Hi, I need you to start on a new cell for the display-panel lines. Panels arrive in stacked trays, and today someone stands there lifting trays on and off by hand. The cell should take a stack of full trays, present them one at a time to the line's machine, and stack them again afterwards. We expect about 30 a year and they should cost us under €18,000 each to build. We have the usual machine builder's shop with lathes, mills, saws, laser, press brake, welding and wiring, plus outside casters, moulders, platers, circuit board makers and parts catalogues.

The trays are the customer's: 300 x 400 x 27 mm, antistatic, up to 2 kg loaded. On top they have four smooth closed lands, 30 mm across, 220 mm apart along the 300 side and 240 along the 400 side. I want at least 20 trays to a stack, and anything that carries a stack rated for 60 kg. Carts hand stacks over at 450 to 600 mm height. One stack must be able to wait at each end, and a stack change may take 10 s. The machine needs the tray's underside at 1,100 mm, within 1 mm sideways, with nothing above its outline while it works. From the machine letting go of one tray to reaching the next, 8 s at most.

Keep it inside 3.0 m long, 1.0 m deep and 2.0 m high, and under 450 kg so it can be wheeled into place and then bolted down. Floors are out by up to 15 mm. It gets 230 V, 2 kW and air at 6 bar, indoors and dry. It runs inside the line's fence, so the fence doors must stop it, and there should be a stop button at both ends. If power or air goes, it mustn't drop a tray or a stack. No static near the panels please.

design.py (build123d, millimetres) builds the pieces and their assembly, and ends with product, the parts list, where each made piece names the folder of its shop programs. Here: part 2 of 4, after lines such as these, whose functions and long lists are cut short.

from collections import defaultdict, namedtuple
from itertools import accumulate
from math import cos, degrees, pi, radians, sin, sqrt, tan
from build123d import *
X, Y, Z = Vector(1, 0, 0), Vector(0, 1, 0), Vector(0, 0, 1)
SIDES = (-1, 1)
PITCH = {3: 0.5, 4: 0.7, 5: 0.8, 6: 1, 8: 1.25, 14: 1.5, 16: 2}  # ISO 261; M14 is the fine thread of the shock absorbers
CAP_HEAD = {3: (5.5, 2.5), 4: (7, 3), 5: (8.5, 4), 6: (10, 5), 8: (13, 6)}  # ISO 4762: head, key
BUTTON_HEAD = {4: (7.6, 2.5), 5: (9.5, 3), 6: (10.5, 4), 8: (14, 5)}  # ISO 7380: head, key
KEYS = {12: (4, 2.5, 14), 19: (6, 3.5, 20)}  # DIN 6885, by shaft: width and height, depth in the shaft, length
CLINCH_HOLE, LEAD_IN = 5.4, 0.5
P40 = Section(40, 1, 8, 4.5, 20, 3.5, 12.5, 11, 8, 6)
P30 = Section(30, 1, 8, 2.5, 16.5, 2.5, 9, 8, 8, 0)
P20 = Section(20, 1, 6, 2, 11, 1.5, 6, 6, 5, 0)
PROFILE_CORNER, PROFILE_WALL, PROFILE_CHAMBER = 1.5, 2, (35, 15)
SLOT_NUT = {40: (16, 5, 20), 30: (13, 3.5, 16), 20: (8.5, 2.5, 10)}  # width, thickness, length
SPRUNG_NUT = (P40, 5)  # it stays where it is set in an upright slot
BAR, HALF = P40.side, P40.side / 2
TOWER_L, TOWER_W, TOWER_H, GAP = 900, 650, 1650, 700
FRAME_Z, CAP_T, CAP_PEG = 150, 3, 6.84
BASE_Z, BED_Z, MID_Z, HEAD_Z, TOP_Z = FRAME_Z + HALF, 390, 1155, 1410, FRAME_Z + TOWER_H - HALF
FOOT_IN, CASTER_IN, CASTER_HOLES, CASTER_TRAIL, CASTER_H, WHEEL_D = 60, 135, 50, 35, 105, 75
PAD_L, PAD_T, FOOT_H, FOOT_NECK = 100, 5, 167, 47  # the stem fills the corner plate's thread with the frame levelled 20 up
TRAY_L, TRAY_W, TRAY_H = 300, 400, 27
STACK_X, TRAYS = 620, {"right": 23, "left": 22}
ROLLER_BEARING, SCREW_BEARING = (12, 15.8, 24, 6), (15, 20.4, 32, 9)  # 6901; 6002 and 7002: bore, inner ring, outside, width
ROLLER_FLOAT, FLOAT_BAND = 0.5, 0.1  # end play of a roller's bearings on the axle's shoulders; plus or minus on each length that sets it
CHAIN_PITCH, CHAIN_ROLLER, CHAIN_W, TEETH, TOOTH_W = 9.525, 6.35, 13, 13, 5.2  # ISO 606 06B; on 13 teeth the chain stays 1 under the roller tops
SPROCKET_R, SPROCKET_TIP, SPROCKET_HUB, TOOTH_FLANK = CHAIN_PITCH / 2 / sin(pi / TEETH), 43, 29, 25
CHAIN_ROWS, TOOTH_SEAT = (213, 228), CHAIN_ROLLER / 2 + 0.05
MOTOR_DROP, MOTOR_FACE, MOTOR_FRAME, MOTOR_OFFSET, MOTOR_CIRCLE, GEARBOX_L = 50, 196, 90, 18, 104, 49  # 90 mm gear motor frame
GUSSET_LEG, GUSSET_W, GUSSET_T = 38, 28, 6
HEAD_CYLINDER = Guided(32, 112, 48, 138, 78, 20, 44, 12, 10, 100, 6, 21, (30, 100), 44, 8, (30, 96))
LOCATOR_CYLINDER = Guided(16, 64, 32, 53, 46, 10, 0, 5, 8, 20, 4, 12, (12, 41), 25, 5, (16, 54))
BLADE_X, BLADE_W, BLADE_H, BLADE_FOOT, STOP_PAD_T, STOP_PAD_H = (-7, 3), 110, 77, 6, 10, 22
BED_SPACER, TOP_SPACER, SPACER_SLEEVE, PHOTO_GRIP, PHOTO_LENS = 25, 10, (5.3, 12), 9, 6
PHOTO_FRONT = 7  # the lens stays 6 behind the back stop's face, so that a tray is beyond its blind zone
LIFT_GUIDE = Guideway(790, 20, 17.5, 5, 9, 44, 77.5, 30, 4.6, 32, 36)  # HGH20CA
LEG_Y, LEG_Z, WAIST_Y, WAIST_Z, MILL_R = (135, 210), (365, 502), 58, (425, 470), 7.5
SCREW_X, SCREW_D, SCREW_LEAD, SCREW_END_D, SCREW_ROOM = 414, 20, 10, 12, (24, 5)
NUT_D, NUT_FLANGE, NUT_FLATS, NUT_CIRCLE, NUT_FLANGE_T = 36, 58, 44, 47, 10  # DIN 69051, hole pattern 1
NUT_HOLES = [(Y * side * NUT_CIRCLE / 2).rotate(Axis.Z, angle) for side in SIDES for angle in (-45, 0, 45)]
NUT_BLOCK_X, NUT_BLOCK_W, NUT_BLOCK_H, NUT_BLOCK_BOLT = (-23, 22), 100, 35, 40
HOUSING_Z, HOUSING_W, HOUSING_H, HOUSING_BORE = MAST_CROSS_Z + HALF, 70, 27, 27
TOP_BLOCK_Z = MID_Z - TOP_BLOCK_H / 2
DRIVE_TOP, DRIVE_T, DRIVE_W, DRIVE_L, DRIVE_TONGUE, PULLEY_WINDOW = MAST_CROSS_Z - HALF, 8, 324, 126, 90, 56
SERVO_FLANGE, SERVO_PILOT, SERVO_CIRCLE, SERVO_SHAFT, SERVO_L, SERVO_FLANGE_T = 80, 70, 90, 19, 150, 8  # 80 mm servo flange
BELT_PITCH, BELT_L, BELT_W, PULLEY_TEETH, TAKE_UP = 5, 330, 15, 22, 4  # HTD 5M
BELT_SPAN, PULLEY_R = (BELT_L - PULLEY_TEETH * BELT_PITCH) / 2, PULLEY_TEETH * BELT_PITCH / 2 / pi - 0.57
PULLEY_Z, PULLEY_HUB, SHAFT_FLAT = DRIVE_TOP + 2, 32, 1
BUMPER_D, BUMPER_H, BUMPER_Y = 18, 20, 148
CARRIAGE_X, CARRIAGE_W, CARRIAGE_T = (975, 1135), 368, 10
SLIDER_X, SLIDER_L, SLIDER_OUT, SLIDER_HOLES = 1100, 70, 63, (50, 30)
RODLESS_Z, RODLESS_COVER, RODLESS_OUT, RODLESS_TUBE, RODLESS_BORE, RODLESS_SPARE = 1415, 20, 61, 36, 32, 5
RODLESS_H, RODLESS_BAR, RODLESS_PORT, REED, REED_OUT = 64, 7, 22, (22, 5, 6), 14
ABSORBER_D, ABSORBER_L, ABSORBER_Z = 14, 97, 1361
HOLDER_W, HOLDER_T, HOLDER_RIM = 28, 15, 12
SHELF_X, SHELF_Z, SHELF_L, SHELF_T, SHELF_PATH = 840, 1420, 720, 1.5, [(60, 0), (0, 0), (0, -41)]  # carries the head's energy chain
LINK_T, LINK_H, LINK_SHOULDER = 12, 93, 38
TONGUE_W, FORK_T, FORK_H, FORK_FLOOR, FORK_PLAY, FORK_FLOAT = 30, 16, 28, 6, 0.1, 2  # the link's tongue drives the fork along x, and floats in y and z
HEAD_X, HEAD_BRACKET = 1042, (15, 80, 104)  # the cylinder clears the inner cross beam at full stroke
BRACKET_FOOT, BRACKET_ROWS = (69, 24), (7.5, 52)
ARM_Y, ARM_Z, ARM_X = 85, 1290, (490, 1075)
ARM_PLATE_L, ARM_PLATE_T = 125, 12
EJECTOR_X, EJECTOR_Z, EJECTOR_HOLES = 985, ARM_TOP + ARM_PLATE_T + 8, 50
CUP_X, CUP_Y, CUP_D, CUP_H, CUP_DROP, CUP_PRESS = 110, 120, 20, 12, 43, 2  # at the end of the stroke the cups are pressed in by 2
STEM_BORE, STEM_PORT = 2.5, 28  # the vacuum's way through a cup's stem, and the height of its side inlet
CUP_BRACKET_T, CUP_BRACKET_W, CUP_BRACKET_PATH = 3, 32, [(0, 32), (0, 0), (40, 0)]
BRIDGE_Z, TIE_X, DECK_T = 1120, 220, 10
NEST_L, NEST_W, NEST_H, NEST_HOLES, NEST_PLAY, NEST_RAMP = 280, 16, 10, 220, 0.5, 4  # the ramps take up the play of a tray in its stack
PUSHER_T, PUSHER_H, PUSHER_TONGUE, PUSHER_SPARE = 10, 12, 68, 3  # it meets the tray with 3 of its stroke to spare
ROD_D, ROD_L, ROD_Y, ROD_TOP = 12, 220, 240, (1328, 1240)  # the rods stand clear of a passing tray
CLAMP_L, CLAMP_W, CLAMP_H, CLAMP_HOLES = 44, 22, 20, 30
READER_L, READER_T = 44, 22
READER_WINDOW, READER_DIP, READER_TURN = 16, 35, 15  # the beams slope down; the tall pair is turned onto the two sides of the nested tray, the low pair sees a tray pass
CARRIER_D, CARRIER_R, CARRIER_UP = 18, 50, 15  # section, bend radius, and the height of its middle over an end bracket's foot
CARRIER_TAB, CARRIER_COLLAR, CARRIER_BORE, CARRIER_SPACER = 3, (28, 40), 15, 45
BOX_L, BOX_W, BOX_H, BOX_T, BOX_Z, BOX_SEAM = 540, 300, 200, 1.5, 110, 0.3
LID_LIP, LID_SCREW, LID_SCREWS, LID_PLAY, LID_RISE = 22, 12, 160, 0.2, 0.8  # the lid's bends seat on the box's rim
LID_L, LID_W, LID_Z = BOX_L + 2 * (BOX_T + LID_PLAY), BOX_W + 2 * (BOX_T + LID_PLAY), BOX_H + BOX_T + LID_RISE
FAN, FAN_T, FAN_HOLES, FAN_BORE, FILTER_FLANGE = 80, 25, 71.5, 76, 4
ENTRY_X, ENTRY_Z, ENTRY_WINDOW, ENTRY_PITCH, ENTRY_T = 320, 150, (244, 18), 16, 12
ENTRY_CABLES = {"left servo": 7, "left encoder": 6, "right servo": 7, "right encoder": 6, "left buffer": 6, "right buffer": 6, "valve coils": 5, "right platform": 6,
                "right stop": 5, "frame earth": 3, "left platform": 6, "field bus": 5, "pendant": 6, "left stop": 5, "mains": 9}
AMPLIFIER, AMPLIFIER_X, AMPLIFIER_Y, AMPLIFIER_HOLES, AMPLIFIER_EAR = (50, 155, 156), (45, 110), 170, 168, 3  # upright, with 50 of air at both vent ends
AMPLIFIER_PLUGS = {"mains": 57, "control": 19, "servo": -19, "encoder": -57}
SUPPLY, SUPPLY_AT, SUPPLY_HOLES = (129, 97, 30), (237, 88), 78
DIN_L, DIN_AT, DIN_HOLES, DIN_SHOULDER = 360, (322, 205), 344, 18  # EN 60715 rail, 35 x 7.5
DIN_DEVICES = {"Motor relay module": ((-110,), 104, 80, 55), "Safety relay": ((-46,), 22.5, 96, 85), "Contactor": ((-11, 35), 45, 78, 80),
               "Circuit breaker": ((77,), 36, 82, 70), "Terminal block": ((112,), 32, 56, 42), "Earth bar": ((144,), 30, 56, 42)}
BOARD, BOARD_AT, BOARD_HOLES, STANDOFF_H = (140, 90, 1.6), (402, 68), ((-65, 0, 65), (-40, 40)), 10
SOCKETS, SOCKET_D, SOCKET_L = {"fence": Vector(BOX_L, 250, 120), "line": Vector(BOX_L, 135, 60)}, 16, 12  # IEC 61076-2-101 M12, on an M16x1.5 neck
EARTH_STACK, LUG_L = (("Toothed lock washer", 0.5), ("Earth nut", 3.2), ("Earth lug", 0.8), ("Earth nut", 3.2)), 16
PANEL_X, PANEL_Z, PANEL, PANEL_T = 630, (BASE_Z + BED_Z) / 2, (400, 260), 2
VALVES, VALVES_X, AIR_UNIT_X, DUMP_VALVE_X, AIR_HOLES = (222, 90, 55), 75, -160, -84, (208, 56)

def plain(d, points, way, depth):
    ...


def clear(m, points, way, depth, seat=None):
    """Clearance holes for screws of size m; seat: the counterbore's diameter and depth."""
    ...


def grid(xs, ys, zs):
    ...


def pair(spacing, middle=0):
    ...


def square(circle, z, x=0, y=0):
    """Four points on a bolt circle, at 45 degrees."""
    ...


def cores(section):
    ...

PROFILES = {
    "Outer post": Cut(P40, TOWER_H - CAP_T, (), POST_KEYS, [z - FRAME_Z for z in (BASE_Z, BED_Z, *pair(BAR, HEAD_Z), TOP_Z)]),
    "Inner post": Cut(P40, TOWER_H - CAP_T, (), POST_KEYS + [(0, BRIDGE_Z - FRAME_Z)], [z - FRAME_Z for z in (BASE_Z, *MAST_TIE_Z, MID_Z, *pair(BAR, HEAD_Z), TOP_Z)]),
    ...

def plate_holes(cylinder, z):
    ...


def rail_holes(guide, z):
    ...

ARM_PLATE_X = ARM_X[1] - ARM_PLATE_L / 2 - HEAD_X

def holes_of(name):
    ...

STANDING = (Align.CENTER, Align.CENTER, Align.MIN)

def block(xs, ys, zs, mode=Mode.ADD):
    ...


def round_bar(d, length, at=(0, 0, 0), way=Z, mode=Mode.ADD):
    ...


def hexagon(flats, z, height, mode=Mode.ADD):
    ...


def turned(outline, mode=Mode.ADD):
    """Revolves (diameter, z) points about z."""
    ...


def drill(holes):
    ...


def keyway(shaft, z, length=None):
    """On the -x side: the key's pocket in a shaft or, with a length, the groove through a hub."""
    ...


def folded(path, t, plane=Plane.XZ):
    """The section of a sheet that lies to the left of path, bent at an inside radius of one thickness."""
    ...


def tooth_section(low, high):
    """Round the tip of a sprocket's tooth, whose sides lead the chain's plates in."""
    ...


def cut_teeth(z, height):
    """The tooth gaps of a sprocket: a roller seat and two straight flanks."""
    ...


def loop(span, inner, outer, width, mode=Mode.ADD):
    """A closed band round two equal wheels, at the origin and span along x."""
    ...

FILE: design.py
# ---------------------------------------------------------------- made pieces: head
def make_absorber_holder():
    with BuildPart() as holder:
        block(pair(HOLDER_W), (-HOLDER_RIM, HEAD_Z + HALF + HOLDER_RIM - ABSORBER_Z), (0, HOLDER_T))
        drill(holes_of("Absorber holder"))
    return holder.part


def make_cable_shelf():
    with BuildPart() as shelf:
        extrude(folded(SHELF_PATH, SHELF_T), SHELF_L / 2, both=True)
        drill(holes_of("Cable shelf"))
    return shelf.part


def make_carriage_plate():
    with BuildPart() as plate:
        block([x - HEAD_X for x in CARRIAGE_X], pair(CARRIAGE_W), (0, CARRIAGE_T))
        with BuildSketch():
            RectangleRounded(HEAD_CYLINDER.thick + 1, HEAD_CYLINDER.width + 2 * MILL_R, MILL_R)
        extrude(amount=CARRIAGE_T, mode=Mode.SUBTRACT)
        drill(holes_of("Carriage plate"))
    return plate.part


def make_cylinder_bracket():
    with BuildPart() as bracket:
        block(pair(HEAD_BRACKET[1]), (0, HEAD_BRACKET[2]), (0, HEAD_BRACKET[0]))
        block(pair(HEAD_BRACKET[1]), (0, BRACKET_FOOT[1]), (0, BRACKET_FOOT[0]))
        drill(holes_of("Cylinder bracket"))
    return bracket.part


def make_slider_link():
    side = [(TONGUE_W / 2, FORK_FLOOR + FORK_FLOAT), (TONGUE_W / 2, LINK_SHOULDER), (SLIDER_L / 2, LINK_SHOULDER), (SLIDER_L / 2, LINK_H)]
    with BuildPart() as link:
        with BuildSketch() as outline:
            Polygon(*side, *[(-x, y) for x, y in reversed(side)], align=None)
            fillet([outline.vertices().sort_by_distance((x, LINK_SHOULDER))[0] for x in pair(TONGUE_W)], MILL_R)
        extrude(amount=LINK_T)
        drill(holes_of("Slider link"))
    return link.part


def make_drive_fork():
    with BuildPart() as fork:
        block(pair(SLIDER_L), pair(FORK_T), (0, FORK_H))
        block(pair(TONGUE_W + 2 * FORK_PLAY), pair(FORK_T), (FORK_FLOOR, FORK_H), Mode.SUBTRACT)
        drill(holes_of("Drive fork"))
    return fork.part


def make_arm_plate():
    with BuildPart() as plate:
        block(pair(ARM_PLATE_L, ARM_PLATE_X), pair(2 * ARM_Y + P20.side), (0, ARM_PLATE_T))
        drill(holes_of("Arm plate"))
    return plate.part


def make_cup_bracket():
    with BuildPart() as bracket:
        extrude(folded(CUP_BRACKET_PATH, CUP_BRACKET_T), CUP_BRACKET_W / 2, both=True)
        drill(holes_of("Cup bracket"))
    return bracket.part


# ---------------------------------------------------------------- made pieces: bridge
def make_bridge_plate():
    travel = LOCATOR_CYLINDER.stroke + PUSHER_T
    with BuildPart() as plate:
        with BuildSketch():
            RectangleRounded(2 * TIE_X + BAR, TOWER_W, 2)
            with Locations((0, PUSHER_SPARE - TRAY_W / 2 - travel / 2)):
                RectangleRounded(PUSHER_TONGUE + 8, travel + 8, 5, mode=Mode.SUBTRACT)
        extrude(amount=DECK_T)
        drill(holes_of("Bridge plate"))
    return plate.part


def make_nest_strip():
    with BuildPart() as strip:
        block(pair(NEST_L), (-NEST_W / 2 - NEST_RAMP, NEST_W / 2), (0, NEST_H))
        chamfer(strip.edges().group_by(Axis.Z)[-1].sort_by(Axis.Y)[0], NEST_RAMP)
        drill(holes_of("Nest strip"))
    return strip.part


def make_pusher():
    half = LOCATOR_CYLINDER.thick / 2
    bar = half + DECK_T + 2
    with BuildPart() as pusher:
        with BuildSketch() as outline:
            with Locations((0, bar)):
                Rectangle(NEST_L, PUSHER_H, align=(Align.CENTER, Align.MIN))
                Rectangle(PUSHER_TONGUE, bar + half, align=(Align.CENTER, Align.MAX))
            fillet(outline.vertices(), 3)
        extrude(amount=PUSHER_T)
        drill(holes_of("Pusher"))
    return pusher.part


def make_sensor_rod():
    with BuildPart() as rod:
        round_bar(ROD_D, ROD_L)
    return rod.part


def make_rod_clamp():
    with BuildPart() as clamp:
        block(pair(CLAMP_L), pair(CLAMP_H), (0, CLAMP_W))
        drill(holes_of("Rod clamp"))
    return clamp.part


# ---------------------------------------------------------------- made pieces: controls
def trough(width, height):
    return [(0, height), (0, 0), (width, 0), (width, height)]


def pan(length, width, height):
    """A floor with four walls folded up; above the corner reliefs the long walls cover the edges of the short ones."""
    bend, inset = 2 * BOX_T, BOX_T + BOX_SEAM
    extrude(folded(trough(width, height), BOX_T, Plane.YZ.offset(bend)), length - 2 * bend, dir=X)
    extrude(folded(trough(length, height), BOX_T, Plane.XZ.offset(-bend)), width - 2 * bend, dir=Y)
    for y in pair(width - BOX_T, width / 2):
        block((0, length), pair(BOX_T, y), (bend + BOX_T, height))
    for x in pair(length - BOX_T, length / 2):
        block(pair(BOX_T, x), (inset, width - inset), (bend + BOX_T, height))


def make_control_box():
    with BuildPart() as box:
        pan(BOX_L, BOX_W, BOX_H)
        block(pair(ENTRY_WINDOW[0], ENTRY_X), (BOX_W - BOX_T, BOX_W), pair(ENTRY_WINDOW[1], ENTRY_Z), Mode.SUBTRACT)
        drill(holes_of("Control box"))
    return box.part


def make_box_lid():
    with BuildPart() as lid:
        pan(LID_L, LID_W, LID_LIP)
        drill(holes_of("Box lid"))
    return lid.part


def make_control_board():
    with BuildPart() as board:
        Box(*BOARD, align=STANDING)
        drill(holes_of("Control board"))
    return board.part


def make_air_panel():
    with BuildPart() as panel:
        with BuildSketch():
            RectangleRounded(*PANEL, 5)
        extrude(amount=PANEL_T)
        drill(holes_of("Air panel"))
    return panel.part


# ---------------------------------------------------------------- bought: fasteners and frame fittings
def make_cap_screw(m, length):
    head, key = CAP_HEAD[m]
    with BuildPart() as screw:
        turned([(0, -length), (m, -length), (m, 0), (head, 0), (head, m), (0, m)])
        hexagon(key, m / 2, m / 2, Mode.SUBTRACT)
    return screw.part


def make_button_screw(m, length):
    (head, key), height = BUTTON_HEAD[m], 0.55 * m
    with BuildPart() as screw:
        turned([(0, -length), (m, -length), (m, 0), (head, 0), (head, height / 4), (head / 2, height), (0, height)])
        hexagon(key, height / 2, height / 2, Mode.SUBTRACT)
    return screw.part


def make_set_screw(m, length):
    with BuildPart() as screw:
        round_bar(m, length, way=-Z)
        hexagon(m / 2, -2, 2, Mode.SUBTRACT)
    return screw.part


def make_clinch_nut():
    with BuildPart() as nut:
        turned([(4, -0.9), (CLINCH_HOLE, -0.9), (CLINCH_HOLE, 0), (7.9, 0), (7.9, 2), (4, 2)])
    return nut.part


def make_lock_nut_m6():
    with BuildPart() as nut:
        hexagon(10, 0, 5.2)
        turned([(0, 5.2), (9.4, 5.2), (8, 7), (0, 7)])
        round_bar(6, 7, mode=Mode.SUBTRACT)
    return nut.part


def make_key(shaft):
    width, depth, length = KEYS[shaft]
    with BuildPart() as key:
        block((depth - width - shaft / 2, depth - shaft / 2), pair(width), pair(length))
    return key.part


def make_nut(m, flats, height):
    with BuildPart() as nut:
        hexagon(flats, 0, height)
        round_bar(m, height, mode=Mode.SUBTRACT)
    return nut.part


def make_slot_nut(section, m):
    """The profile's face is at z = 0 and its slot runs along x."""
    width, thick, length = SLOT_NUT[section.side]
    with BuildPart() as nut:
        block(pair(length), pair(width), (-section.lip - thick, -section.lip))
        block(pair(length), pair(section.mouth - 0.4), (-section.lip, -0.5))
        round_bar(m, section.depth, way=-Z, mode=Mode.SUBTRACT)
        if (section, m) == SPRUNG_NUT:
            round_bar(3, section.depth - section.lip, (length / 3, 0, -section.lip), -Z)  # its spring ball
    return nut.part


def make_hammer_nut(m):
    """It passes the slot's mouth lengthwise and locks with a quarter turn."""
    with BuildPart() as nut:
        block(pair(P40.mouth - 0.4), pair(SLOT_NUT[40][0]), (-P40.lip - 4, -P40.lip))
        round_bar(P40.mouth - 0.4, P40.lip - 1, (0, 0, -1), -Z)
        round_bar(m, P40.depth, way=-Z, mode=Mode.SUBTRACT)
    return nut.part


def make_standoff():
    with BuildPart() as standoff:
        turned([(3, 0), (4.2, 0), (4.2, STANDOFF_H), (3, STANDOFF_H)])
    return standoff.part


def make_washer(bore, outside, t):
    with BuildPart() as washer:
        turned([(bore, 0), (outside, 0), (outside, t), (bore, t)])
    return washer.part


def make_earth_lug():
    with BuildPart() as lug:
        turned([(4.3, 0), (8, 0), (8, 0.8), (4.3, 0.8)])
        block((-LUG_L, -3), pair(4), (0, 0.8))
        round_bar(4.5, LUG_L / 2, (-LUG_L, 0, 2), X)
    return lug.part


def make_frame_earth_terminal():
    with BuildPart() as terminal:
        block((-LUG_L, 8), pair(16), (0, 2))
        drill(clear(6, [(0, 0, 0)], Z, 2))
    return terminal.part


def make_chain_bracket():
    """The end of an energy chain; the leads pass its collar along x, and are gripped there."""
    with BuildPart() as bracket:
        block((-HALF - 7, CARRIER_COLLAR[1]), pair(CARRIER_D + 2), (0, CARRIER_TAB))
        block(CARRIER_COLLAR, pair(CARRIER_D + 2), (0, CARRIER_UP + CARRIER_D / 2 + 1))
        round_bar(CARRIER_BORE, CARRIER_COLLAR[1], (0, 0, CARRIER_UP), X, Mode.SUBTRACT)
        drill(clear(5, grid(pair(BAR), [0], [0]), Z, CARRIER_TAB))
    return bracket.part


def make_stop_pad():
    with BuildPart() as pad:
        block((0, STOP_PAD_T), pair(BLADE_W), (-STOP_PAD_H, 0))
    return pad.part


def make_end_cap(section):
    with BuildPart() as cap:
        with BuildSketch():
            RectangleRounded(section.side, section.side * section.cells, PROFILE_CORNER)
        extrude(amount=CAP_T)
        for y in cores(section):
            round_bar(CAP_PEG, 10, (0, y, 0), -Z)
        for y in cores(section)[1:]:  # the second peg is relieved to a blade, and only keeps the cap from turning
            for side in pair(CAP_PEG, y):
                block(pair(2 * CAP_PEG), pair(CAP_PEG - 1.5, side), (-10, 0), Mode.SUBTRACT)
    return cap.part


def make_gusset():
    with BuildPart() as gusset:
        with BuildSketch(Plane.YZ):
            Polygon((0, 0), (GUSSET_LEG, 0), (GUSSET_LEG, GUSSET_T), (GUSSET_T, GUSSET_LEG), (0, GUSSET_LEG), align=None)
        extrude(amount=GUSSET_W / 2, both=True)
        block(pair(GUSSET_W - 6), (GUSSET_T, GUSSET_LEG), (GUSSET_T, GUSSET_LEG), Mode.SUBTRACT)
        drill(clear(6, [(0, HALF, 0)], Z, GUSSET_T) + clear(6, [(0, 0, HALF)], Y, GUSSET_T))
    return gusset.part


def make_levelling_foot():
    with BuildPart() as foot:
        turned([(0, 0), (64, 0), (64, 3), (66, 3), (66, 16), (51, 16), (49, 24), (44, 24), (42, 30), (24, 32), (16, 36), (16, FOOT_H), (0, FOOT_H)])
        fillet(foot.edges().filter_by(GeomType.CIRCLE).group_by(SortBy.RADIUS)[-1].sort_by(Axis.Z)[-1], 7)  # the pressed shell's shoulder, over the pad
        hexagon(22, FOOT_NECK - 10, 10)
    return foot.part


def make_caster():
    """Its top plate lies under z = 0; the wheel trails toward +x."""
    axle = WHEEL_D / 2 - CASTER_H
    with BuildPart() as caster:
        with BuildSketch():
            RectangleRounded(CASTER_HOLES + 16, CASTER_HOLES + 16, 6)
        extrude(amount=-4)
        turned([(0, -4), (50, -4), (54, -6), (54, -8), (50, -9), (54, -10), (54, -14), (0, -14)])  # the swivel's two races
        with BuildSketch(Plane.XZ):
            Polygon((-24, -14), (-24, -20), (CASTER_TRAIL - 8, axle - 9), (CASTER_TRAIL + 12, axle), (CASTER_TRAIL + 4, -14), align=None)
            with Locations((CASTER_TRAIL, axle)):
                Circle(12)
        extrude(amount=19, both=True)
        block(pair(4 * CASTER_TRAIL), pair(33), (-CASTER_H, -18), Mode.SUBTRACT)
        round_bar(10, 54, (CASTER_TRAIL, -27, axle), Y)
        for side in SIDES:  # axle nuts
            with BuildSketch(Plane((CASTER_TRAIL, side * 19, axle), z_dir=Y * side)):
                RegularPolygon(8, 6, major_radius=False)
            extrude(amount=6)
        drill(clear(6, grid(pair(CASTER_HOLES), pair(CASTER_HOLES), [0]), -Z, 4))
    return caster.part


def make_caster_wheel():
    half = [(WHEEL_D, 13), (WHEEL_D - 6, 16), (56, 16), (52, 11), (26, 11), (24, 16.4), (10.1, 16.4)]
    with BuildPart() as wheel:
        turned([(d, -z) for d, z in reversed(half)] + half)
    return wheel.part


def make_tray():
    with BuildPart() as tray:
        Box(TRAY_L, TRAY_W, TRAY_H, align=STANDING)
        chamfer(tray.edges().filter_by(Axis.Z, reverse=True), 1)
    return tray.part


# ---------------------------------------------------------------- bought: drives
def make_inner_ring(bearing):
    bore, land, _, width = bearing
    with BuildPart() as ring:
        turned([(bore, 0), (land, 0), (land, width), (bore, width)])
    return ring.part


def make_outer_ring(bearing):
    _, land, outside, width = bearing
    with BuildPart() as ring:
        turned([(land + 0.1, 0), (outside, 0), (outside, width), (land + 0.1, width)])
    return ring.part


def make_chain(span):
    with BuildPart() as chain:  # the links are drawn as one band
        loop(span, SPROCKET_R - 4.1, SPROCKET_R + 4.1, CHAIN_W)
        loop(span, SPROCKET_R - 5, SPROCKET_TIP / 2 + 0.05, TOOTH_W + 0.5, Mode.SUBTRACT)
    return chain.part


MOTOR_KEY_Z, PULLEY_KEY_Z = CHAIN_ROWS[0] - MOTOR_FACE + 6, PULLEY_Z + 12


def make_gear_motor():
    with BuildPart() as motor:
        with BuildSketch():
            with Locations((0, -MOTOR_OFFSET)):
                RectangleRounded(MOTOR_FRAME, MOTOR_FRAME, 6)
        extrude(amount=-GEARBOX_L)
        round_bar(MOTOR_FRAME - 2, 147, (0, -MOTOR_OFFSET, 0), -Z)
        round_bar(12.1, 30, way=-Z, mode=Mode.SUBTRACT)
        drill(clear(6, square(MOTOR_CIRCLE, 0, y=-MOTOR_OFFSET), -Z, GEARBOX_L))
    return motor.part


def make_gear_motor_shaft():
    with BuildPart() as shaft:
        round_bar(12, 64, (0, 0, -30))
        block(pair(12), (6 - SHAFT_FLAT, 6), (10, 34), Mode.SUBTRACT)
        keyway(12, MOTOR_KEY_Z)
    return shaft.part


def make_motor_sprocket():
    low, high = pair(TOOTH_W)
    with BuildPart() as sprocket:
        turned([(12, low), *tooth_section(low, high), (28, high), (28, 15), (12, 15)])
        cut_teeth(low, TOOTH_W)
        keyway(12, 0, 40)
        drill(holes_of("Motor sprocket"))
    return sprocket.part


def make_rail(guide):
    """Along x, standing on z = 0."""
    with BuildPart() as rail:
        block((0, guide.length), pair(guide.width), (0, guide.height))
        chamfer(rail.edges().filter_by(Axis.X, reverse=True), LEAD_IN)
        for y in pair(guide.width):
            block((0, guide.length), pair(4, y), pair(4, guide.height - 5), Mode.SUBTRACT)
        drill(clear(guide.screw, rail_holes(guide, guide.height), -Z, guide.height, (CAP_HEAD[guide.screw][0] + 1, guide.height - guide.seat)))
    return rail.part


def make_rail_block(name, guide):
    with BuildPart() as runner:
        block(pair(guide.block_l - 18), pair(guide.block_w), (guide.under, guide.top))
        block(pair(guide.block_l), pair(guide.block_w - 1), (guide.under, guide.top - 1))  # end caps with wipers
        block(pair(guide.block_l), pair(guide.width + 0.1), (0, guide.height + 0.05), Mode.SUBTRACT)
        for y in pair(guide.width):
            block(pair(guide.block_l), pair(3.9, y), pair(3.9, guide.height - 5))
        drill(holes_of(name))
    return runner.part


SCREW_SHOULDER = HOUSING_Z + HOUSING_H
LOCK_NUT_H = 18


def make_ball_screw():
    """Its shoulder on the thrust bearings is at z = 0."""
    journal, top, low = SCREW_BEARING[0], TOP_BLOCK_Z + 1 - SCREW_SHOULDER, PULLEY_Z - SCREW_SHOULDER
    step = -2 * SCREW_BEARING[3] - LOCK_NUT_H - 1
    with BuildPart() as screw:
        turned([(0, low), (SCREW_END_D, low), (SCREW_END_D, step), (journal, step), (journal, 0), (SCREW_D, 0), (SCREW_D, top), (journal, top), (journal, top + 13), (0, top + 13)])
        block((SCREW_END_D / 2 - SHAFT_FLAT, SCREW_END_D), pair(SCREW_END_D), (low, low + 20), Mode.SUBTRACT)
        keyway(SCREW_END_D, PULLEY_KEY_Z - SCREW_SHOULDER)
    return screw.part


def make_ball_nut():
    with BuildPart() as nut:
        with BuildSketch():
            Circle(NUT_FLANGE / 2)
            Rectangle(NUT_FLATS, NUT_FLANGE, mode=Mode.INTERSECT)
        extrude(amount=NUT_FLANGE_T)
        round_bar(NUT_D - 0.04, NUT_BLOCK_H - 1, way=-Z)
        round_bar(SCREW_D + 0.1, NUT_BLOCK_H + NUT_FLANGE_T, (0, 0, NUT_FLANGE_T), -Z, Mode.SUBTRACT)
        drill(clear(6, NUT_HOLES, Z, NUT_FLANGE_T))
    return nut.part


def make_bearing_lock_nut():
    with BuildPart() as nut:
        hexagon(22, 0, 8)
        round_bar(20, LOCK_NUT_H)
        round_bar(SCREW_BEARING[0], LOCK_NUT_H, mode=Mode.SUBTRACT)
    return nut.part


def make_lift_servo():
    with BuildPart() as servo:
        with BuildSketch():
            RectangleRounded(SERVO_FLANGE, SERVO_FLANGE, 8)
        extrude(amount=25 - SERVO_L)
        round_bar(SERVO_PILOT, SERVO_L + 3, (0, 0, 3), -Z)  # pilot in front, encoder cover behind
        for z in (-60, -110):  # sockets for power with brake, and for the encoder
            block((SERVO_FLANGE / 2, SERVO_FLANGE / 2 + 14), pair(24), pair(18, z))
        round_bar(SERVO_SHAFT + 0.1, 63, (0, 0, 3), -Z, Mode.SUBTRACT)
        drill(clear(6, square(SERVO_CIRCLE, 0), -Z, SERVO_FLANGE_T) + plain(19, square(SERVO_CIRCLE, -SERVO_FLANGE_T), -Z, SERVO_L))
    return servo.part


def make_lift_servo_shaft():
    with BuildPart() as shaft:
        round_bar(SERVO_SHAFT, 95, (0, 0, -60))
        block((SERVO_SHAFT / 2 - SHAFT_FLAT, SERVO_SHAFT), pair(SERVO_SHAFT), (8, 35), Mode.SUBTRACT)
        keyway(SERVO_SHAFT, PULLEY_KEY_Z - DRIVE_TOP + DRIVE_T)
    return shaft.part


def make_pulley(name, bore):
    flange, (low, high) = 39, pair(BELT_W + 2, 18)
    with BuildPart() as pulley:
        turned([(bore, 0), (PULLEY_HUB, 0), (PULLEY_HUB, 8), (flange, 8), (flange, low), (2 * PULLEY_R, low), (2 * PULLEY_R, high), (flange, high), (flange, 28), (bore, 28)])
        with BuildSketch(Plane.XY.offset(low)):
            with PolarLocations(PULLEY_R - 0.5, PULLEY_TEETH):
                Circle(1.6)
        extrude(amount=high - low, mode=Mode.SUBTRACT)
        keyway(bore, 0, 60)
        drill(holes_of(name))
    return pulley.part


def make_lift_belt():
    with BuildPart() as belt:  # drawn without its teeth
        loop(BELT_SPAN, PULLEY_R, PULLEY_R + 1.7, BELT_W)
    return belt.part


def make_bumper(height):
    with BuildPart() as bumper:
        turned([(0, -8), (6, -8), (6, 0), (BUMPER_D, 0), (BUMPER_D - 2, height), (0, height)])
    return bumper.part


def make_shock_absorber():
    """Its stop face is at z = 0; the plunger is drawn pushed in"""
    with BuildPart() as absorber:
        round_bar(ABSORBER_D, ABSORBER_L, way=-Z)
    return absorber.part


PISTON_T, PISTON_BACK, PORT_IN = 12, 8, 14


def make_guided_cylinder(c):
    """The rods leave its face at z = 0 toward +z."""
    with BuildPart() as body:
        with BuildSketch():
            RectangleRounded(c.thick, c.width, 3)
            with GridLocations(c.thick, 14, 2, 2):  # grooves for the two switches
                Rectangle(6, 4, mode=Mode.SUBTRACT)
            with GridLocations(c.thick, c.width - 18, 2, 2):  # mounting grooves
                Rectangle(6, 5, mode=Mode.SUBTRACT)
        extrude(amount=-c.length)
        drill(plain(c.thick / 5, grid([0], [-c.width / 2], (-PORT_IN, PORT_IN - c.length)), Y, 1) + plain(c.thick / 5, grid([0], [c.width / 2], (-PORT_IN, PORT_IN - c.length)), -Y, 1))  # air ports
        round_bar(c.bore, PISTON_T + c.stroke, (0, 0, PISTON_BACK - c.length), mode=Mode.SUBTRACT)
        drill(plain(c.bore / 2 + 0.1, [(0, 0, 0)], -Z, c.length / 2) + plain(c.rod + 0.1, grid([0], pair(c.pitch), [0]), -Z, c.length))
        drill(clear(c.screw, grid([c.thick / 2], pair(2 * c.spread), [-row for row in c.rows]), -X, c.thick))
    return body.part


def make_guided_rod(c):
    with BuildPart() as rod:
        block(pair(c.plate_w), pair(c.width - 2), (c.gap, c.gap + c.plate))
        for y in pair(c.pitch):
            round_bar(c.rod, c.gap + c.length + c.tail, (0, y, c.gap), -Z)
        round_bar(c.bore / 2, c.gap + c.length - PISTON_BACK, (0, 0, c.gap), -Z)
        round_bar(c.bore - 0.1, PISTON_T, (0, 0, PISTON_BACK - c.length))
        drill(plain(c.plate_screw, plate_holes(c, c.gap), Z, c.plate))
    return rod.part


RODLESS_ENDS = pair(STACK_X + SLIDER_L + RODLESS_COVER + 2 * RODLESS_SPARE, -STACK_X / 2)
RODLESS_SCREWS = grid(RODLESS_ENDS, pair(BAR, HEAD_Z - RODLESS_Z), [RODLESS_OUT])
RODLESS_REEDS = pair(STACK_X, -STACK_X / 2)


def make_rodless_cylinder():
    """On its mounting face z = 0, with the slider's home at x = 0 and its back toward +y."""
    top, under = RODLESS_H / 2, RODLESS_H / 2 - RODLESS_BAR
    with BuildPart() as body:
        for x in RODLESS_ENDS:
            block(pair(RODLESS_COVER, x), (-top, under), (0, RODLESS_OUT))
        chamfer(body.edges(), 1)
        block((RODLESS_ENDS[0] - RODLESS_COVER / 2, RODLESS_ENDS[1] + RODLESS_COVER / 2), (under, top), (0, RODLESS_OUT))
        block(pair(3 * STACK_X), (top - 2, top), pair(REED[2], REED_OUT), Mode.SUBTRACT)  # switch groove
        for x in RODLESS_REEDS:
            block(pair(REED[0], x), (top - 2, top + REED[1]), pair(REED[2], REED_OUT))
        round_bar(RODLESS_TUBE, RODLESS_ENDS[1] - RODLESS_ENDS[0], (RODLESS_ENDS[0], 0, RODLESS_OUT / 2), X)
        drill(clear(6, RODLESS_SCREWS, -Z, RODLESS_OUT))
    return body.part


def make_rodless_slider():
    with BuildPart() as slider:
        block(pair(SLIDER_L), (-25, 24.9), (3, SLIDER_OUT))
        round_bar(RODLESS_TUBE + 0.1, SLIDER_L, (-SLIDER_L / 2, 0, RODLESS_OUT / 2), X, Mode.SUBTRACT)
        drill(holes_of("Rodless slider"))
    return slider.part


def make_cup_stem():
    """Its collar bears under the bracket at z = 0; sleeve, spring and plunger are drawn as one"""
    nipple = CUP_H - CUP_DROP
    with BuildPart() as stem:
        turned([(0, nipple - 5), (5, nipple - 5), (5, nipple), (10, nipple), (10, nipple + 4), (6, nipple + 4), (6, 0), (10, 0), (10, 20), (8, 20), (8, 32), (0, 32)])
        hexagon(14, -4, 4)
        round_bar(STEM_BORE, CUP_DROP + STEM_PORT + 2, (0, 0, -CUP_DROP), mode=Mode.SUBTRACT)
        round_bar(STEM_BORE, 5, (0, 0, STEM_PORT), -Y, Mode.SUBTRACT)
    return stem.part


def make_suction_cup():
    with BuildPart() as cup:
        turned([(CUP_D - 2, CUP_PRESS), (CUP_D, CUP_PRESS), (12, 5), (18, 6.5), (11, 8), (11, CUP_H), (5, CUP_H), (5, 5)])
    return cup.part


# ---------------------------------------------------------------- bought: sensors and controls
def make_ejector():
    with BuildPart() as ejector:
        block(pair(20), pair(EJECTOR_HOLES + 16), (0, 16))
        drill(clear(4, grid([0], pair(EJECTOR_HOLES), [0]), Z, 16))
    return ejector.part


def make_photo_sensor():
    """It looks toward +x."""
    with BuildPart() as sensor:
        block((-15, PHOTO_FRONT), pair(20), (0, 11))
        round_bar(8, 2, (PHOTO_FRONT, 0, PHOTO_LENS), X)
        drill(clear(5, [(0, 0, 11)], -Z, 11, (9.5, 2)))
    return sensor.part


def make_limit_switch():
    with BuildPart() as switch:
        block((-10, HALF + LIFT_GUIDE.top - 3), pair(18), (5, 15))
        block((-10, 10), pair(18), (0, 5))
        drill(clear(5, [(0, 0, 15)], -Z, 15, (9.5, 4)))
    return switch.part


READER_FACE = Plane((0, (READER_WINDOW - READER_L) / 2, READER_WINDOW / 2 * tan(radians(READER_DIP)) - READER_T), z_dir=(-Z).rotate(Axis.X, -READER_DIP))


def make_bridge_sensor():
    with BuildPart() as sensor:
        with BuildSketch():
            RectangleRounded(READER_L, READER_L, 4)
        extrude(amount=-READER_T)
        split(bisect_by=READER_FACE, keep=Keep.BOTTOM)
        round_bar(14, 1.5, READER_FACE.origin, READER_FACE.z_dir)
        drill(holes_of("Bridge sensor"))
    return sensor.part


INPUT_BOX_L, INPUT_PORTS = 246, range(-98, 99, 14)


def make_input_box():
    with BuildPart() as box:
        block(pair(INPUT_BOX_L), (-18, 10), (0, 16))
        for x in INPUT_PORTS:  # M8 sockets
            round_bar(10, 4, (x, -8, 16))
        drill(clear(5, grid(pair(INPUT_BOX_L - 16), [0], [0]), Z, 16))
    return box.part

MUSHROOM = [(0, 52), (24, 52), (24, 70), (40, 72), (40, 80), (28, 85), (0, 85)]
BUTTON_W, BUTTON_HOLES, PENDANT_L, SWITCH_L, SWITCH_HOLES = 68, 84, 138, 100, 116
PENDANT_BUTTONS = (38, 70)  # reset and start, from the stop button


def make_stop_button():
    with BuildPart() as button:
        block(pair(24), pair(BUTTON_HOLES + 16), (0, 4))
        with BuildSketch():
            RectangleRounded(BUTTON_W, BUTTON_W, 8)
        extrude(amount=52)
        turned(MUSHROOM)
        drill(clear(6, grid([0], pair(BUTTON_HOLES), [0]), Z, 4))
    return button.part


def make_operator_pendant():
    with BuildPart() as pendant:
        with BuildSketch():
            with Locations(((PENDANT_L - BUTTON_W) / 2, 0)):
                RectangleRounded(PENDANT_L, BUTTON_W, 8)
        extrude(amount=52)
        turned(MUSHROOM)
        for x in PENDANT_BUTTONS:
            round_bar(28, 62, (x, 0, 0))
    return pendant.part


def make_main_switch():
    with BuildPart() as switch:
        block(pair(24), pair(SWITCH_HOLES + 16), (0, 4))
        with BuildSketch():
            RectangleRounded(BUTTON_W, SWITCH_L, 6)
        extrude(amount=60)
        round_bar(54, 70)
        block(pair(54), pair(12), (70, 88))
        round_bar(8, 12, (18, -6, 79), Y, Mode.SUBTRACT)  # for a padlock
        drill(clear(6, grid([0], pair(SWITCH_HOLES), [0]), Z, 4))
    return switch.part


def make_panel_socket():
    with BuildPart() as socket:
        round_bar(SOCKET_D, SOCKET_L, way=-Z)
        hexagon(20, 0, 4)
        round_bar(15, 14)
        round_bar(12, 9, (0, 0, 5), mode=Mode.SUBTRACT)
    return socket.part


def make_servo_drive():
    width, height, depth = AMPLIFIER
    with BuildPart() as drive:
        block(pair(width), pair(AMPLIFIER_HOLES + 12), (0, AMPLIFIER_EAR))
        block(pair(width), pair(height), (0, depth - 12))
        for y in AMPLIFIER_PLUGS.values():
            block(pair(16), pair(30, y), (depth - 12, depth))
        drill(clear(4, grid([0], pair(AMPLIFIER_HOLES), [0]), Z, AMPLIFIER_EAR))
    return drive.part


def make_power_supply():
    with BuildPart() as supply:
        Box(*SUPPLY, align=STANDING)
        drill(holes_of("Power supply"))
    return supply.part


def make_fan():
    with BuildPart() as fan:
        with BuildSketch():
            RectangleRounded(FAN, FAN, 4)
            Circle(FAN_BORE / 2, mode=Mode.SUBTRACT)
            Circle(FAN / 5)
            for angle in (0, 90):
                Rectangle(FAN - 2, 3, rotation=angle)
        extrude(amount=FAN_T)
        drill(holes_of("Fan"))
    return fan.part


def make_air_filter():
    """The mat behind its louvres is left out"""
    with BuildPart() as grille:
        with BuildSketch():
            RectangleRounded(FAN + 4, FAN + 4, 4)
        extrude(amount=FILTER_FLANGE)
        round_bar(FAN, 12)
        round_bar(FAN_BORE, 10, mode=Mode.SUBTRACT)
        with BuildSketch():
            with GridLocations(0, 8, 1, 9):
                Rectangle(FAN, 6)
            Circle(FAN_BORE / 2 - 1, mode=Mode.INTERSECT)
        extrude(amount=12, mode=Mode.SUBTRACT)
        drill(clear(4, grid(pair(FAN_HOLES), pair(FAN_HOLES), [0]), Z, FILTER_FLANGE))
    return grille.part


def make_din_rail():
    with BuildPart() as rail:
        block(pair(DIN_L), pair(27), (0, 7.5))
        block(pair(DIN_L), pair(35), (6.5, 7.5))
        block(pair(DIN_L), pair(25), (1, 7.5), Mode.SUBTRACT)
        drill(clear(4, grid(pair(DIN_HOLES), [0], [0]), Z, 1))
    return rail.part


def make_din_device(name):
    _, width, length, height = DIN_DEVICES[name]
    with BuildPart() as device:
        block(pair(width), pair(length), (4, height - DIN_SHOULDER))
        block(pair(width), pair(45), (4, height))
        block(pair(width), pair(33), (4, 7.5), Mode.SUBTRACT)
        block(pair(width), pair(35), (6.5, 7.5), Mode.SUBTRACT)
    return device.part


ENTRY_HOLES = {name: (k - (len(ENTRY_CABLES) - 1) / 2) * ENTRY_PITCH for k, name in enumerate(ENTRY_CABLES)}


def make_cable_entry():
    with BuildPart() as entry:
        block(pair(ENTRY_WINDOW[0] + 30), (0, ENTRY_T), pair(ENTRY_WINDOW[1] + 10))
        for name, d in ENTRY_CABLES.items():
            round_bar(d + 0.4, ENTRY_T, (ENTRY_HOLES[name], 0, 0), Y, Mode.SUBTRACT)
        drill(holes_of("Cable entry"))
    return entry.part


VALVE_PORTS = range(-66, 95, 16)


def make_valve_terminal():
    length, width, height = VALVES
    with BuildPart() as terminal:
        block(pair(length), pair(width), (0, 25))
        block((-length / 2, VALVE_PORTS[0] - 10), pair(width), (25, height))  # bus node
        for x in VALVE_PORTS:
            block(pair(14, x), pair(width - 10), (25, height))
        drill(holes_of("Valve terminal"))
    return terminal.part


def make_filter_regulator():
    with BuildPart() as unit:
        block(pair(AIR_HOLES[1] + 14), pair(24), (0, 8))
        block(pair(40), pair(36), (8, 50))
        round_bar(34, 70, (0, 0, 30), -Y)  # bowl
        round_bar(28, 62, (0, 0, 30), Y)  # knob
        round_bar(32, 12, (0, 0, 50))  # gauge
        drill(holes_of("Filter regulator"))
    return unit.part


def make_dump_valve():
    with BuildPart() as unit:
        block(pair(AIR_HOLES[1] + 14), pair(24), (0, 8))
        block(pair(40), pair(44), (8, 50))
        block(pair(22), (22, 55), (15, 45))  # coil
        round_bar(20, 55, (0, 0, 30), -Y)  # silencer
        block(pair(30), pair(30), (50, 64))  # pressure switch
        drill(holes_of("Dump valve"))
    return unit.part


# ---------------------------------------------------------------- parts list
ANODISED, ZINC, STAINLESS, POWDER = "aluminium", "zinc steel", "stainless steel", "#8c91a3 paint"
SCREWS = {
    **{f"Cap screw M{size}": f"ISO4762 M{size}" for size in "3x8 4x14 4x16 4x25 4x40 5x16 5x20 5x25 5x30 5x45 5x55 6x16 6x20 6x25 6x50 6x55 6x60 6x70 8x18 8x20 8x22 8x35 8x55".split()},
    **{f"Button screw M{size}": f"ISO7380 M{size}" for size in "4x8 4x12 5x8 5x12 6x12 6x20 8x20 8x25".split()},
    "Set screw M5x8": "ISO4026 M5x8",
    "Earth stud": "ISO7380 M4x12",
    "Hub screw with thread lock": "ISO4026 M5x8",
    "Bracket screw with thread lock": "ISO4762 M4x8",
    "Blade screw with thread lock": "ISO7380 M8x16",
    "Strip screw with thread lock": "ISO7380 M6x12",
}


def thread(d, start, end, male=False, pitch=None):
    return {"male": male, "d": d, "pitch": pitch or PITCH[d], "from": [round(v, 3) for v in start], "to": [round(v, 3) for v in end]}


def threads_of(name):
    threads = [thread(hole.tap, hole.at + hole.way * (hole.seat[1] if hole.seat else 0), hole.at + hole.way * hole.thread) for hole in holes_of(name) if hole.tap]
    return {"threads": threads} if threads else {}


def held_length(datum, face):
    """Between two faces of a turned piece, each given as (diameter, z)."""
    return {"general": "ISO 2768-mK", "datums": [[datum[0] / 2, 0, datum[1]]], "features": [{"at": [face[0] / 2, 0, face[1]], "place": FLOAT_BAND}]}


def made(material, finish, *names):
    return {name: {"folder": name.lower().replace(" ", "_").replace("-", "_"), "material": material, "finish": finish, **threads_of(name)} for name in names}


def bought(what, material, finish, grams, **words):
    """grams: by piece, for the parts of one unit."""
    return {name: {"bought": what, "material": material, "finish": finish, "grams": g, **threads_of(name), **words} for name, g in grams.items()}


PIECES = {
    **made("aluminium 6063-T6", ANODISED, *PROFILES),
    **made("aluminium 6061-T6", ANODISED, "Roller cap", "Motor spacer", "Guide foot", "Lift plate", "Nut block", "Thrust housing", "Top bearing block",
           "Carriage plate", "Cylinder bracket", "Slider link", "Arm plate", "Bridge plate", "Pusher", "Rod clamp", "Absorber holder", "Stop blade"),
    **made("mild steel S235", ZINC, "Corner plate", "Foot pad", "Floor bracket", "Buffer axle strip", "Platform axle strip", "Roller motor plate", "Bearing cover", "Drive plate", "Back stop tie", "Stop mount"),
    **made("steel C45", ZINC, "Sprocket head", "Roller axle", "Drive fork"),
    **made("stainless steel 304", STAINLESS, "Roller tube", "Lead-in plate", "Cup bracket", "Cable shelf"),
    **made("hardened shaft steel", "steel", "Sensor rod"),
    **made("steel DC01", POWDER, "Control box", "Box lid", "Air panel"),
    **made("acetal (POM), static dissipative", "dark grey plastic", "Nest strip"),
    **made("FR4", "green plastic", "Control board"),
    **{name: {"bought": size} for name, size in SCREWS.items()},
    "Nut M16": {"bought": "ISO4032 M16"},
    "Nut M4": {"bought": "ISO4032 M4"},
    "Earth nut": {"bought": "ISO4032 M4"},
    **bought("toothed lock washer DIN 6798 A 4.3", "steel", ZINC, {"Toothed lock washer": 0.2}),
    **bought("crimp ring lug M4 for 2.5 mm2 earth wire", "copper", "tin", {"Earth lug": 1}),
    **bought("large washer ISO 7093 M4", "steel", ZINC, {"Retaining washer": 0.8}),
    "Stem nut": {"bought": "ISO4035 M10x1"},
    "Standoff": {"bought": "STANDOFF M3x10"},
    "Clinch nut": {"bought": "CLINCH M4"},
    "Lock nut M6": {"bought": "ISO7040 M6"},
    "Absorber nut": {"bought": "ISO4035 M14x1.5"},
    "Socket nut": {"bought": "ISO4035 M16x1.5"},
    **{f"Top bearing {ring} ring": {"bought": "BEARING 6002"} for ring in ("inner", "outer")},
    **bought("deep groove ball bearing 6901-2RS C3, 12 x 24 x 6", "steel", "steel", {"Roller bearing inner ring": 3, "Roller bearing outer ring": 8}),
    **bought("parallel key DIN 6885 B 4 x 4 x 14", "steel", "steel", {"Key 4x4": 1.8}),
    **bought("parallel key DIN 6885 B 6 x 6 x 20", "steel", "steel", {"Key 6x6": 5.7}),
    **bought("earth lug for slot 8, toothed to bite through the anodising", "steel", ZINC, {"Frame earth terminal": 6}),
    **bought("energy chain 18 x 18, bend radius 50: its end bracket with strain relief", "steel", ZINC, {"Chain bracket": 40}),
    **{f"Spacer sleeve {length}": {"bought": f"spacer sleeve 12 x 5.3 x {length}", "material": "aluminium", "finish": ANODISED} for length in (TOP_SPACER, BED_SPACER, CARRIER_SPACER)},
    **bought("cellular urethane buffer pad 110 x 22 x 10, self-adhesive, 2 J", "foam", "black rubber", {"Stop pad": 10}),
    **bought("hydraulic shock absorber M14x1.5, stroke 25, 25 J, with positive stop", "steel", "blackened steel", {"Shock absorber": 100},
             threads=[thread(ABSORBER_D, (0, 0, 0), (0, 0, -ABSORBER_L), True)]),
    **{f"Slot nut {s.side} M{m}": {"bought": f"T-slot nut M{m} for {s.side} mm profile" + ", with spring ball" * ((s, m) == SPRUNG_NUT), "material": "steel", "finish": ZINC,
                                   "threads": [thread(m, (0, 0, -0.5), (0, 0, -s.lip - SLOT_NUT[s.side][1]))]}
       for s, m in ((P40, 8), (P40, 6), (P40, 5), (P40, 4), (P30, 5), (P20, 4))},
    **{f"Hammer nut M{m}": {"bought": f"hammer nut M{m} for slot 8", "material": "steel", "finish": ZINC, "threads": [thread(m, (0, 0, -1), (0, 0, -P40.lip - 4))]} for m in (5, 6)},
    **bought("profile end cap 40 x 40", "PA6", "#a2a6b8 plastic", {"Post cap": 6}),
    **bought("profile end cap 40 x 80", "PA6", "#a2a6b8 plastic", {"Beam cap": 12}),
    **bought("die-cast corner bracket for 40 mm profile", "aluminium", ANODISED, {"Gusset": 40}),
    **bought("levelling foot M16 x 130, base 66, 10 kN", "steel", ZINC, {"Levelling foot": 505}, threads=[thread(16, (0, 0, FOOT_NECK), (0, 0, FOOT_H), True)]),
    **bought("swivel caster 75 mm, urethane wheel, 100 kg", "steel", ZINC, {"Caster": 420}),
    **bought("swivel caster 75 mm, urethane wheel, 100 kg", "PA6", "#a2a6b8 plastic", {"Caster wheel": 140}),
    **bought("antistatic panel tray 400 x 300 x 27", "PS", "#9a9eb1 plastic", {"Tray": 350}, prop=True),
    **bought("roller chain 06B, 9.525 mm pitch, 36 links", "steel", "blackened steel", {"Motor chain": 140}),
    **bought("roller chain 06B, 9.525 mm pitch, 30 links", "steel", "blackened steel", {"Buffer chain": 117}),
    **bought("roller chain 06B, 9.525 mm pitch, 28 links", "steel", "blackened steel", {"Platform chain": 109}),
    **bought("reversible gear motor 230 V 40 W, 90 mm frame, gearbox 18:1, with thermal protector", "steel", POWDER, {"Gear motor": 3450, "Gear motor shaft": 55}),
    **bought("sprocket 06B 13 teeth, bore 12", "steel", "blackened steel", {"Motor sprocket": 85}),
    **bought("linear profile rail HGH20CA size 20 x 790 with two blocks", "steel", "steel", {"Lift rail": 1720, "Lift rail block": 300}),
    **bought("linear profile rail EGH15CA size 15 x 780 with two blocks", "steel", "steel", {"Head rail": 975, "Head rail block": 150}),
    **bought("ball screw 20 x 10 with flange nut, ends machined", "steel", "steel", {"Ball screw": 1800},
             threads=[thread(SCREW_BEARING[0], (0, 0, 2 - 2 * SCREW_BEARING[3]), (0, 0, -2 * SCREW_BEARING[3] - LOCK_NUT_H - 1), True, 1)]),
    **bought("ball screw 20 x 10 with flange nut, ends machined", "steel", "steel", {"Ball nut": 320}),
    **bought("angular contact ball bearing 7002, 15 x 32 x 9, sealed", "steel", "steel", {"Thrust bearing inner ring": 11, "Thrust bearing outer ring": 20}),
    **bought("bearing lock nut M15x1 with collar and locking insert", "steel", "blackened steel", {"Bearing lock nut": 25}, threads=[thread(SCREW_BEARING[0], (0, 0, 0), (0, 0, LOCK_NUT_H), pitch=1)]),
    **bought("AC servo motor 230 V 750 W, 2.39 N m, 3000 rpm, 80 mm flange, with absolute encoder and brake 3.2 N m", "steel", "dark grey paint", {"Lift servo": 3000, "Lift servo shaft": 210}),
    **bought("timing pulley HTD 5M 22 teeth, bore 19", "aluminium", ANODISED, {"Servo pulley": 45}),
    **bought("timing pulley HTD 5M 22 teeth, bore 12", "aluminium", ANODISED, {"Screw pulley": 55}),
    **bought("timing belt HTD 330-5M-15", "rubber CR", "black rubber", {"Lift belt": 20}),
    **bought("urethane buffer 18 x 20 with M6 stud", "TPU", "black rubber", {"Bumper": 10}, threads=[thread(6, (0, 0, 0), (0, 0, -8), True)]),
    **bought("urethane buffer 18 x 15 with M6 stud", "TPU", "black rubber", {"Lower bumper": 8}, threads=[thread(6, (0, 0, 0), (0, 0, -8), True)]),
    **bought("rodless air cylinder, magnetically coupled, bore 32, stroke 630, 6 bar, with two reed switches", "aluminium", ANODISED, {"Rodless cylinder": 2100, "Rodless slider": 650}),
    **bought("guided air cylinder, bore 32, stroke 100, 6 bar, with end lock and two reed switches", "aluminium", ANODISED, {"Head cylinder": 1500, "Head cylinder rod": 1450}),
    **bought("guided air cylinder, bore 32, stroke 30, 6 bar, with two reed switches", "aluminium", ANODISED, {"Stop cylinder": 900, "Stop cylinder rod": 850}),
    **bought("guided air cylinder, bore 16, stroke 20, 6 bar, with two reed switches", "aluminium", ANODISED, {"Locator cylinder": 230, "Locator cylinder rod": 160}),
    **bought("sprung vacuum stem M10x1, 6 mm stroke, side inlet", "brass", "chrome", {"Cup stem": 25}, threads=[thread(10, (0, 0, 0), (0, 0, 20), True, 1)]),
    **bought("bellows suction cup 20 mm, static dissipative", "rubber NBR", "black rubber", {"Suction cup": 2}),
    **bought("vacuum ejector 80 kPa with check valve, air-piloted release valve on a second port, and vacuum switch 24 V", "PA6", "black plastic", {"Ejector": 60}),
    **bought("diffuse photoelectric sensor 24 V with background suppression, range 3 to 100 mm, slot mount", "ABS", "dark grey plastic", {"Photo sensor": 20}),
    **bought("inductive proximity limit switch 24 V, range 5 mm on aluminium", "ABS", "dark grey plastic", {"Limit switch": 30}),
    **bought("laser tray sensor 24 V, distance set, 10 to 400 mm", "aluminium", POWDER, {"Bridge sensor": 90}),
    **bought("field bus input box 24 V, 24 inputs on M8 sockets, RS-485", "PA6", "dark grey plastic", {"Input box": 200}),
    **bought("emergency stop button in a box, two opening contacts 24 V", "PC", "#c0281e plastic", {"Emergency stop button": 190}),
    **bought("operator pendant 24 V with emergency stop button (two opening contacts), reset button, start button and holding magnet", "PC", "yellow plastic", {"Operator pendant": 380}),
    **bought("main switch in a box, two poles, 230 V 20 A, for a padlock, with an earth terminal and two cable glands", "PC", "grey plastic", {"Main switch": 280}),
    **bought("panel socket M12, 8 poles, keyed, 24 V", "brass", "chrome", {"Panel socket": 20}, threads=[thread(SOCKET_D, (0, 0, 0), (0, 0, -SOCKET_L), True, 1.5)]),
    **bought("servo drive 230 V 750 W, 5 A, 15 A peak, with brake output and safe torque off", "aluminium", "dark grey paint", {"Servo drive": 1200}),
    **bought("power supply 230 V to 24 V 4.5 A", "aluminium", ANODISED, {"Power supply": 340}),
    **bought("fan 80 x 80 x 25, 24 V 2 W, with M4 inserts", "PBT-GF30", "black plastic", {"Fan": 85}),
    **bought("louvred grille with filter mat for an 80 mm fan", "ABS", "grey plastic", {"Air filter": 25}),
    **bought("DIN rail 35 x 7.5 x 360", "steel", ZINC, {"DIN rail": 126}),
    **bought("relay module, 8 relays 24 V, 6 A 230 V, with four motor capacitors, 1 A fuses and earth terminals, DIN rail clip", "PA6", "green plastic", {"Motor relay module": 380}),
    **bought("safety relay 24 V, two channels, monitored reset, four safety contacts, DIN rail clip", "PA6", "yellow plastic", {"Safety relay": 190}),
    **bought("contactor 18 A, coil 24 V, with mirror contact, DIN rail clip", "PA6", "grey plastic", {"Contactor": 350}),
    **bought("circuit breaker, two poles, C16 230 V, DIN rail clip", "PA6", "white plastic", {"Circuit breaker": 220}),
    **bought("terminal block set 230 V 24 A with earth terminal, DIN rail clip", "PA6", "grey plastic", {"Terminal block": 80}),
    **bought("earth terminal bar, 8 ways of 2.5 mm2, DIN rail clip", "PA6", "green plastic", {"Earth bar": 90}),
    **bought("cable entry plate with 15 grommets and strain relief", "PA6", "black plastic", {"Cable entry": 70}),
    **bought("valve terminal, 7 double-coil 5/2 valves with exhaust throttles; in a second pressure zone 2 latching and 2 spring-return 3/2 valves; 24 V, RS-485 node, separate coil supply",
             "aluminium", ANODISED, {"Valve terminal": 1550}),
    **bought("soft-start and dump valve G1/4, 24 V 2 W, with pressure switch and silencer", "aluminium", POWDER, {"Dump valve": 330}),
    **bought("filter regulator G1/4 with gauge and lockable venting shut-off valve", "aluminium", POWDER, {"Filter regulator": 350}),
}

# ---------------------------------------------------------------- putting it together
PLACES, BODIES, SLOTTED = defaultdict(list), defaultdict(list, frame=[]), []
ORDER, JOINS, JOINTS, STOPS, COUPLES, DRIVES, TOOLS = [], [], [], [], [], [], []
GROUPS = defaultdict(int)
OVERHEAD = FRAME_Z + TOWER_H


def at(origin, z=Z, x=None):
    return Location(Plane(origin, x_dir=x, z_dir=z) if x is not None else Plane(origin, z_dir=z))


def numbers(vector):
    return [round(v, 4) for v in vector]


class Bench:
    """Where a group is built: its place in the cell, the body that its copies belong to, and its steps."""

    def __init__(self, place, body, steps):
        self.place, self.body, self.steps = place, body, steps

    def point(self, p):
        return (self.place * Pos(Vector(p))).position

    def way(self, v):
        return self.point(v) - self.point((0, 0, 0))

    def on(self, place=Location(), body=None):
        return Bench(self.place * place, body or self.body, self.steps)

    def copy(self, piece, place=Location(), body=None):
        PLACES[piece].append(self.place * place)
        name = f"{piece}-{len(PLACES[piece])}"
        BODIES[body or self.body].append(name)
        return name

    def step(self, names, *moves):
        """The moves lead from the copies' place outward."""
        way = {"path": [numbers(self.way(m)) for m in moves]} if len(moves) > 1 else {"from": numbers(self.way(moves[0].normalized())), "travel": moves[0].length} if moves else {}
        self.steps.append({"put": names, **way})

    def put(self, piece, place=Location(), *moves):
        name = self.copy(piece, place)
        self.step([name], *moves)
        return name

    def wind(self, piece, place):
        """A chain is laid round its wheels and closed by its link; the endless belt goes on with the screw's pulley, before the servo is pushed up"""
        name = self.copy(piece, place)
        self.steps.append({"put": [name], "in_place": "wound"})
        return name

    def group(self, name, *moves, body=None):
        GROUPS[name] += 1
        name, steps = f"{name} {GROUPS[name]}", []
        self.steps.append({"group": name, "steps": steps})
        self.step(["@" + name], *moves)
        return Bench(self.place, body or self.body, steps)

    def profile(self, piece, start, along, *moves, across=None):
        """A profile with its slot nuts and end screws; the screws' heads slide into the slots of its neighbours."""
        cut = PROFILES[piece]
        bench = self.group(piece.lower(), *moves).on(at(start, along, across or (X if along == Z else Z.cross(along))))
        name = bench.put(piece)
        SLOTTED.append((bench, cut, []))
        if len(cut.ends) == 2 and cut.hung:
            for z, out in ((-cut.section.lip, -Z), (cut.length + cut.section.lip, Z)):
                bench.screws("Button screw M8x20", grid([0], cores(cut.section), [z]), out)
        return name

    def screws(self, piece, points, out, grip=None, *away):
        """Screws whose heads face out; with a grip, each goes into a slot nut in the profile that far under its head."""
        m, length = (float(v) for v in SCREWS[piece].split(" ")[1].strip("M").split("x"))
        self.step([self.copy(piece, at(p, out)) for p in points], out * (length + 5), *away)
        if grip is not None:
            for p in points:
                slot_nut(self.point(Vector(p) - out * grip), self.way(out), int(m))

    def fasten(self, piece, holes, slots=False, *away):
        first = holes[0]
        sunk = first.seat[1] if first.seat else 0
        self.screws(piece, [hole.at + hole.way * sunk for hole in holes], -first.way, first.depth - sunk if slots else None, *away)

    def hammer_nuts(self, m, points, out, *away):
        """For slots whose ends the frame has already closed."""
        for p in points:
            bench = next(bench for bench, cut, _ in SLOTTED if station(bench, cut, self.point(Vector(p) - out)))
            name = self.copy(f"Hammer nut M{m}", self.place.inverse() * at(self.point(p), self.way(out), bench.way(Z)))
            self.step([name], out * 30, *away)
            self.steps[-1]["turn"] = {"at": numbers(self.point(p)), "axis": numbers(self.way(out)), "angle": 90}

    def joint(self, name, kind, moves, origin, axis, **words):
        JOINTS.append({"name": name, "type": kind, "on": self.body, "moves": moves, "at": numbers(self.point(origin)), "axis": numbers(self.way(axis)), **words})

    def unit(self, fixed, moving, body, place=Location(), *moves):
        """A bought unit: its fixed part, and its moving part on another body."""
        names = [self.copy(fixed, place), self.copy(moving, place, body)]
        self.step(names, *moves)
        return names

    def cylinder(self, name, pieces, body, stroke, axis, newtons, speed, *moves, out=0, own_stops=True):
        """An air cylinder at this bench's origin, with the slide that it drives; out: how far it stands from its end."""
        names, ends = [self.copy(pieces[0]), self.copy(pieces[1], Pos(axis * out), body)], [-out, stroke - out]
        self.step(names, *moves)
        self.joint(name, "slide", body, (0, 0, 0), axis, range=ends)
        STOPS.extend({"joint": name, "at": end, "between": names} for end in ends if own_stops)
        DRIVES.append({"joint": name, "by": names, "rated": newtons, "peak": newtons, "speed": speed})


def station(bench, cut, point):
    """How far along a profile the point lies, if it is inside it."""
    p, s = (bench.place.inverse() * Pos(point)).position, cut.section
    return p.Z if abs(p.X) < s.side / 2 and abs(p.Y) < s.side * s.cells / 2 and 0 < p.Z < cut.length else None


def slot_nut(point, out, m):
    """Puts a nut into the profile on whose face the point lies."""
    for bench, cut, nuts in SLOTTED:
        if z := station(bench, cut, point - out):
            nuts.append((z, bench.copy(f"Slot nut {cut.section.side} M{m}", bench.place.inverse() * at(point, out, bench.way(Z)))))
            return
    raise ValueError(f"no slot at {point}")


def slide_nuts_in():
    for bench, cut, nuts in SLOTTED:
        for z, name in sorted(nuts, key=lambda nut: abs(nut[0] - cut.length / 2)):
            bench.step([name], Z * (cut.length - z + BAR if z > cut.length / 2 else -z - BAR))


def air_force(bore, rod=0):
    """Newtons at 6 bar."""
    return round(0.6 * pi / 4 * (bore**2 - rod**2))
